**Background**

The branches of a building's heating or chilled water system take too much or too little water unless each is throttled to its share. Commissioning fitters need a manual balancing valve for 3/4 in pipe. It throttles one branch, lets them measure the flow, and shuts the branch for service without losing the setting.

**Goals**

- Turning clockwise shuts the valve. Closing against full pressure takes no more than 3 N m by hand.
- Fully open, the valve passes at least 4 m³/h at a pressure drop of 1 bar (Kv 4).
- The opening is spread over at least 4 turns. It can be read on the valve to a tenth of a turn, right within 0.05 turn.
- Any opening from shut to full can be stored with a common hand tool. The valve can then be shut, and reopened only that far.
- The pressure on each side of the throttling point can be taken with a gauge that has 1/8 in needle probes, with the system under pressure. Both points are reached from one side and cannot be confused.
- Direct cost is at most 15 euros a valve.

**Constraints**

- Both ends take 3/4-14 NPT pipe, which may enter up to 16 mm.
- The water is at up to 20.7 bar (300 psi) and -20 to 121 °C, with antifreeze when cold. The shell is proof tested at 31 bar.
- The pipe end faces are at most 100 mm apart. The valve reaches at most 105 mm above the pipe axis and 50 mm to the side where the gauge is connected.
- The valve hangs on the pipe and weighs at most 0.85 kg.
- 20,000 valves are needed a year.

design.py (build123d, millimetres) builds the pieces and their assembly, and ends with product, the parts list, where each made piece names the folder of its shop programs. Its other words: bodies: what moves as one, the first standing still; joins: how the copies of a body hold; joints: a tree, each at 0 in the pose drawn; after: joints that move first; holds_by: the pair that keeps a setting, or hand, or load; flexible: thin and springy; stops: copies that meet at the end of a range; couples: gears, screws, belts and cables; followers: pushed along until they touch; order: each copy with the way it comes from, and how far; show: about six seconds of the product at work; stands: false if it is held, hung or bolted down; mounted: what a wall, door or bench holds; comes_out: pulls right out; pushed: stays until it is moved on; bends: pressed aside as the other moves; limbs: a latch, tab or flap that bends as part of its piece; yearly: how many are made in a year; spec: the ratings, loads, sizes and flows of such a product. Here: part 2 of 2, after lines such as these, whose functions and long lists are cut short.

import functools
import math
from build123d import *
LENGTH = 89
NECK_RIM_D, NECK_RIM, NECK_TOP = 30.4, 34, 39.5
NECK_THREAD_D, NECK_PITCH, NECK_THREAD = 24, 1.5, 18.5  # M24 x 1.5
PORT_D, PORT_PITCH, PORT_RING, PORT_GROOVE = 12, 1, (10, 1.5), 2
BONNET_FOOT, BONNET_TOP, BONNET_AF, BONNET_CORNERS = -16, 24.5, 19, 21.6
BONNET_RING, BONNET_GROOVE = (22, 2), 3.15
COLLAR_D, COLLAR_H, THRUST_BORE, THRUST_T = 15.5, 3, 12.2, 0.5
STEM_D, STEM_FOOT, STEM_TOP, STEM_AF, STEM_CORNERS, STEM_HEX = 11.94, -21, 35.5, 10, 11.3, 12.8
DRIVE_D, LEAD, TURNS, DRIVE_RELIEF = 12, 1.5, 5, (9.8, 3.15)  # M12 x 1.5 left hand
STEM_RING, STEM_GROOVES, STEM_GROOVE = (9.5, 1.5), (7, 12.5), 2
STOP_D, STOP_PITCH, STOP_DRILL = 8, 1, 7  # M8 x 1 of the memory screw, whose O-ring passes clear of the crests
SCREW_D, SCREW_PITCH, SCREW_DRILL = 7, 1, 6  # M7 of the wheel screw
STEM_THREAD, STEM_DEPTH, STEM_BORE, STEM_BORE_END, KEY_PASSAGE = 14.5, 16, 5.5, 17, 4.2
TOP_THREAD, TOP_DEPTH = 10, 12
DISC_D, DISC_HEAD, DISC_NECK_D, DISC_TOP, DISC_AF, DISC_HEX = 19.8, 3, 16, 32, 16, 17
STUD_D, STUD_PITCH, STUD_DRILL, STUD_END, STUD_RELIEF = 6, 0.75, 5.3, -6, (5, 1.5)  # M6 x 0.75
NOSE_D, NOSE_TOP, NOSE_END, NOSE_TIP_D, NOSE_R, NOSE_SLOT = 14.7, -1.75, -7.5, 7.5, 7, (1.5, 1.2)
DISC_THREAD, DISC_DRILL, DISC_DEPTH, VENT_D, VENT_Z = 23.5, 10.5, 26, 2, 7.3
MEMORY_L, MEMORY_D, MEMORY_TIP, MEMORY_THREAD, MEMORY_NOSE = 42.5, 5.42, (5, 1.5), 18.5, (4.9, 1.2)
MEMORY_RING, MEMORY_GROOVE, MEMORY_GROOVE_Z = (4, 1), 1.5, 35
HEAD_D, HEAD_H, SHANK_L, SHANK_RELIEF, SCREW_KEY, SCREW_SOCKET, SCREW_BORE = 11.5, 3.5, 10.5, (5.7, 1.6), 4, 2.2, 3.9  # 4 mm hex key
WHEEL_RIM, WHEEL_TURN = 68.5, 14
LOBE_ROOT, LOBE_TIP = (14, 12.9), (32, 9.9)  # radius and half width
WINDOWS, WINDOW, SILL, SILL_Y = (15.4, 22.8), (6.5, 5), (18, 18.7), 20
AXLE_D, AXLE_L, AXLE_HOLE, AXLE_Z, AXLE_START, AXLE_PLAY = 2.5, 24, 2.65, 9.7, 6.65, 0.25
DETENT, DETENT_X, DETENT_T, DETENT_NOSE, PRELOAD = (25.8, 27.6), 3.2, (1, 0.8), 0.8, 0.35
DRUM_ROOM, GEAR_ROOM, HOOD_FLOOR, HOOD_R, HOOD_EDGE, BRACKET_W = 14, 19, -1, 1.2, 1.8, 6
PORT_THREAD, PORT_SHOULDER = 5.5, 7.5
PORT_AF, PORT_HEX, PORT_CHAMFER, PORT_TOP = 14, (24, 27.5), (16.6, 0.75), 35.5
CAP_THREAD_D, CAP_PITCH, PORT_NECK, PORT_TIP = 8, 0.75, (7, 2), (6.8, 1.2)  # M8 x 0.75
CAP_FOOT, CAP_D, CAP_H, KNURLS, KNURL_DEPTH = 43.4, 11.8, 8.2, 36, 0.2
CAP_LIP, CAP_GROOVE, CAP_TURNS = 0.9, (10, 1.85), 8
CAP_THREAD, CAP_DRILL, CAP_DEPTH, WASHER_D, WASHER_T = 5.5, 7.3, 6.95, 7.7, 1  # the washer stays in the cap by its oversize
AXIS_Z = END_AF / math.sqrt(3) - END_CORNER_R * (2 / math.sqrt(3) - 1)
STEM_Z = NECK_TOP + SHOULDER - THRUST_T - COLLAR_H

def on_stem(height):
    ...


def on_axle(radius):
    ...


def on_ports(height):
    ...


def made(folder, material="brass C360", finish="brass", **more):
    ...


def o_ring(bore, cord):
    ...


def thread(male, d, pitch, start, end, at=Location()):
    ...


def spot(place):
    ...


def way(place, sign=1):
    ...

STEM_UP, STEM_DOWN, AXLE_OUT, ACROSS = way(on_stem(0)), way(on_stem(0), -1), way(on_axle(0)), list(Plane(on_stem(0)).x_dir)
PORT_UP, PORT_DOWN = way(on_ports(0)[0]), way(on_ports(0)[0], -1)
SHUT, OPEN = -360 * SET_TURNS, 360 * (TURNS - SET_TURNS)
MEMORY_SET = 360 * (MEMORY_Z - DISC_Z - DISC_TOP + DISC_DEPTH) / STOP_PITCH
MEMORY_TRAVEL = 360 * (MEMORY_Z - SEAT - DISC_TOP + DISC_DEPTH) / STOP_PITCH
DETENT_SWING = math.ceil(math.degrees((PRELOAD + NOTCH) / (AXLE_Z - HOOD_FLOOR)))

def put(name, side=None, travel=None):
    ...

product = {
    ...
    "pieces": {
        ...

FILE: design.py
        "Bonnet": made("bonnet", threads=[thread(True, NECK_THREAD_D, NECK_PITCH, BONNET_FOOT, -BONNET_GROOVE)]),
        "Stem": made("stem", threads=[thread(True, DRIVE_D, LEAD, STEM_FOOT, -DRIVE_RELIEF[1]), thread(False, STOP_D, STOP_PITCH, STEM_FOOT, STEM_FOOT + STEM_THREAD),
                                      thread(False, SCREW_D, SCREW_PITCH, STEM_TOP, STEM_TOP - TOP_THREAD)]),

        "Disc": made("disc", threads=[thread(False, DRIVE_D, LEAD, DISC_TOP, DISC_TOP - DISC_THREAD), thread(True, STUD_D, STUD_PITCH, STUD_END, -STUD_RELIEF[1])]),
        "Throttle cone": made("throttle_cone", threads=[thread(False, STUD_D, STUD_PITCH, NOSE_END, 0)]),
        "Seat washer": made("seat_washer", "rubber EPDM", "black rubber"),
        "Memory screw": made("memory_screw", threads=[thread(True, STOP_D, STOP_PITCH, MEMORY_TIP[1], MEMORY_THREAD)]),
        "Wheel screw": made("wheel_screw", threads=[thread(True, SCREW_D, SCREW_PITCH, -SHANK_L, -SHANK_RELIEF[1])]),
        "Test port": made("test_port", threads=[thread(True, PORT_D, PORT_PITCH, 0, PORT_THREAD), thread(True, CAP_THREAD_D, CAP_PITCH, PORT_TOP - PORT_TIP[1], PORT_HEX[1] + PORT_NECK[1])]),
        "Core retainer": made("core_retainer"),
        "Cap": made("cap", threads=[thread(False, CAP_THREAD_D, CAP_PITCH, 0, CAP_THREAD)]),
        "Handwheel": made("handwheel", "PA6-GF30", "#2368bd plastic"),
        "Undercover": made("undercover", "PA6-GF30", "#2368bd plastic"),
        "Counter base": made("counter_base", "PA6-GF30", "#3c403e plastic"),
        "Tenths drum": made("tenths_drum", "acetal (POM)", "white plastic"),
        "Turns drum": made("turns_drum", "acetal (POM)", "white plastic"),
        "Label": made("label", "PET", "white plastic"),
        "Port core": made("port_core", "rubber EPDM", "black rubber"),
        "Cap washer": made("cap_washer", "rubber EPDM", "black rubber"),
        "Red tether": made("tether", "TPE", "#e8233c plastic", flexible=True),  # both in a grade that bears 121 C
        "Blue tether": made("tether", "TPE", "#2f5cc8 plastic", flexible=True),
        "Bonnet O-ring": o_ring(*BONNET_RING), "Stem O-ring": o_ring(*STEM_RING), "Memory O-ring": o_ring(*MEMORY_RING),
        "Port O-ring": o_ring(*PORT_RING),
        "Thrust washer": {"bought": f"thrust washer {THRUST_BORE} x {COLLAR_D} x {THRUST_T}, bronze strip faced with PTFE", "material": "phosphor bronze", "finish": "bronze", "grams": 0.3},
        "Circlip": {"bought": "shaft circlip DIN 471 12 x 1, groove 11.5 x 1.1", "material": "stainless spring steel 301", "finish": "stainless steel", "grams": 0.5, "flexible": True},
        "Drum axle": {"bought": f"ISO2338 {AXLE_D}x{AXLE_L}", "material": "stainless steel 303", "finish": "stainless steel"},
        "Cover screw": {"bought": "TAPPING 2.9x9.5", "material": "stainless steel 304", "finish": "stainless steel"},
    },
    "bodies": {
        "valve": ["Body-1"],
        "wheel": ["Stem-1", "Stem O-ring-1", "Stem O-ring-2", "Circlip-1", "Handwheel-1", "Undercover-1", "Cover screw-1", "Cover screw-2", "Drum axle-1", "Wheel screw-1", "Label-1"],
        "disc": ["Disc-1", "Seat washer-1", "Throttle cone-1"],
        "memory": ["Memory screw-1", "Memory O-ring-1"],
        "tenths": ["Tenths drum-1"],
        "turns": ["Turns drum-1"],
        "red cap": ["Cap-1", "Cap washer-1"],
        "blue cap": ["Cap-2", "Cap washer-2"],
    },
    "joins": [["Label-1", "Handwheel-1", "glue"], *[[f"{piece}-{n}", f"Test port-{n}", "press"] for piece in ("Port core", "Core retainer") for n in (1, 2)],
              ["Red tether-1", "Test port-1", "snap"], ["Blue tether-1", "Test port-2", "snap"]],
    "joints": [
        {"name": "wheel", "type": "hinge", "on": "valve", "moves": "wheel", "at": spot(on_stem(STEM_Z + STEM_GROOVES[1])), "axis": STEM_UP, "range": [SHUT, OPEN], "holds_by": ["Stem O-ring-1", "Bonnet-1"]},  # and by the self-locking drive thread
        {"name": "lift", "type": "slide", "on": "valve", "moves": "disc", "at": spot(on_stem(NECK_TOP)), "axis": STEM_UP, "range": [SHUT * LEAD / 360, OPEN * LEAD / 360]},
        {"name": "memory", "type": "screw", "on": "wheel", "moves": "memory", "at": spot(on_stem(STEM_Z)), "axis": STEM_DOWN, "pitch": STOP_PITCH, "range": [0, MEMORY_TRAVEL],
         "after": {"wheel": SHUT}, "holds_by": ["Memory O-ring-1", "Stem-1"]},
        {"name": "tenths", "type": "hinge", "on": "wheel", "moves": "tenths", "at": spot(on_axle(WINDOWS[0])), "axis": AXLE_OUT},
        {"name": "turns", "type": "hinge", "on": "wheel", "moves": "turns", "at": spot(on_axle(WINDOWS[1])), "axis": AXLE_OUT, "holds_by": ["Undercover-1", "Turns drum-1"]},
        *[{"name": name, "type": "screw", "on": "valve", "moves": name, "at": spot(place), "axis": PORT_UP, "pitch": CAP_PITCH, "range": [0, 360 * CAP_TURNS], "comes_out": True,
           "holds_by": [f"Cap washer-{n}", f"Test port-{n}"]} for n, name, place in zip((1, 2), ("red cap", "blue cap"), on_ports(CAP_FOOT))],
    ],
    "limbs": [{"name": "detent", "of": "Undercover-1", "box": [[AXLE_HOLE / 2, -DETENT[1] - 0.2, HOOD_FLOOR + 0.1], [DETENT_X + 2, 0.2 - DETENT[0], AXLE_Z + 2]],
               "at": spot(on_stem(WHEEL_RIM) * Pos(DETENT_X + DETENT_T[0] / 2, -sum(DETENT) / 2, HOOD_FLOOR)), "axis": way(on_axle(0), -1), "range": [0, DETENT_SWING]}],
    "bends": [["Red tether-1", "Cap-1"], ["Blue tether-1", "Cap-2"]],  # a tether's upper ring turns loose in its cap's groove and comes away with it
    "couples": [{"follows": "lift", "drive": "wheel", "ratio": LEAD / 360, "between": ["Disc-1", "Stem-1"], "left": True},
                {"follows": "tenths", "drive": "wheel", "ratio": -1, "between": ["Tenths drum-1", "Counter base-1"]}],  # the drum idles round a crown that stands still
    "followers": [{"joint": "turns", "between": ["Turns drum-1", "Counter base-1"], "pushed": True},  # the lug gives seven eighths of a step and the detent the rest
                  {"joint": "detent", "between": ["detent", "Turns drum-1"], "toward": -1}],
    "stops": [{"joint": "wheel", "at": SHUT, "between": ["Disc-1", "Body-1"]}, {"joint": "lift", "at": OPEN * LEAD / 360, "between": ["Disc-1", "Stem-1"]},
              {"joint": "memory", "at": 0, "between": ["Memory screw-1", "Stem-1"]}, {"joint": "memory", "at": MEMORY_TRAVEL, "between": ["Memory screw-1", "Disc-1"]}],

    "order": [
        put("Body-1"),
        {"group": "stop", "steps": [put("Memory screw-1"), put("Memory O-ring-1", STEM_UP, 10)]},
        {"group": "spindle", "steps": [put("Stem-1"), put("Thrust washer-1", STEM_UP, 35), put("Stem O-ring-1", STEM_UP, 30), put("Stem O-ring-2", STEM_UP, 25), put("@stop", STEM_DOWN, 40)]},
        {"group": "plug", "steps": [put("Disc-1"), put("Seat washer-1", STEM_DOWN, 10), put("Throttle cone-1", STEM_DOWN, 10)]},  # with thread locker
        {"group": "headwork", "steps": [put("Bonnet-1"), put("Bonnet O-ring-1", STEM_DOWN, 18), put("@spindle", STEM_DOWN, 58), put("Circlip-1", STEM_UP, 17), put("@plug", STEM_DOWN, 23)]},
        put("@headwork", STEM_UP, 42),
        *[step for n in (1, 2) for step in (
            {"group": f"port {n}", "steps": [put(f"Test port-{n}"), put(f"Port core-{n}", PORT_DOWN, 22), put(f"Core retainer-{n}", PORT_DOWN, 7),
                                             put(f"Port O-ring-{n}", PORT_DOWN, 10)]},
            put(f"@port {n}", PORT_UP, 12))],
        {"group": "counter", "steps": [put("Undercover-1"), put("Counter base-1", ACROSS, 55),  # in the works the drums go in at 0.0, with the lug just past them
                                       {"put": ["Turns drum-1"], "path": [[-3 * v for v in AXLE_OUT], [15 * v for v in STEM_UP]]},
                                       put("Tenths drum-1", STEM_UP, 20), put("Drum axle-1", AXLE_OUT, 28)]},
        {"group": "handwheel", "steps": [put("Handwheel-1"), put("@counter", STEM_DOWN, 22), {"put": ["Cover screw-1", "Cover screw-2"], "from": STEM_DOWN, "travel": 14}, put("Label-1", STEM_UP, 3)]},
        put("@handwheel", STEM_UP, 22), put("Wheel screw-1", STEM_UP, 20),  # in the works with the valve shut, the counter at zero and thread locker on the screw
        *[step for n, colour in ((1, "Red"), (2, "Blue")) for step in (
            put(f"{colour} tether-1", PORT_UP, 10),
            {"group": f"cap {n}", "steps": [put(f"Cap-{n}"), put(f"Cap washer-{n}", PORT_DOWN, 9)]},
            put(f"@cap {n}", PORT_UP, 9))],
    ],
    "show": [{"move": {"wheel": SHUT}, "seconds": 1.5}, {"move": {"wheel": OPEN}, "seconds": 2.5}, {"move": {"wheel": 0}, "seconds": 1.5}, {"move": {"memory": MEMORY_SET}, "seconds": 1}],
    "spec": {
        "grams": 730, "mates": [["Body-1", "NPT 3/4"]],
        "loads": [{"in": "Body-1", "bar": 20.7}, {"joint": "lift", "newtons": 1500},
                  {"on": "Handwheel-1", "newtons": 100, "way": AXLE_OUT, "at": spot(on_stem(WHEEL_RIM + AXLE_Z) * Pos(30, LOBE_TIP[1], 0))}],  # 3 N m on one lobe
        "work": [{"drive": "wheel", "by": "hand", "out": "lift", "travel": TURNS * LEAD, "newtons": 520}],
        "flows": [{"of": "water", "bar": 20.7, "in": [LENGTH / 2 - 3, 0, AXIS_Z], "out": [3 - LENGTH / 2, 0, AXIS_Z], "open": {"wheel": OPEN}, "shut": {"wheel": SHUT}}],
    },
    "stands": False,
    "mounted": ["Body-1"],
}
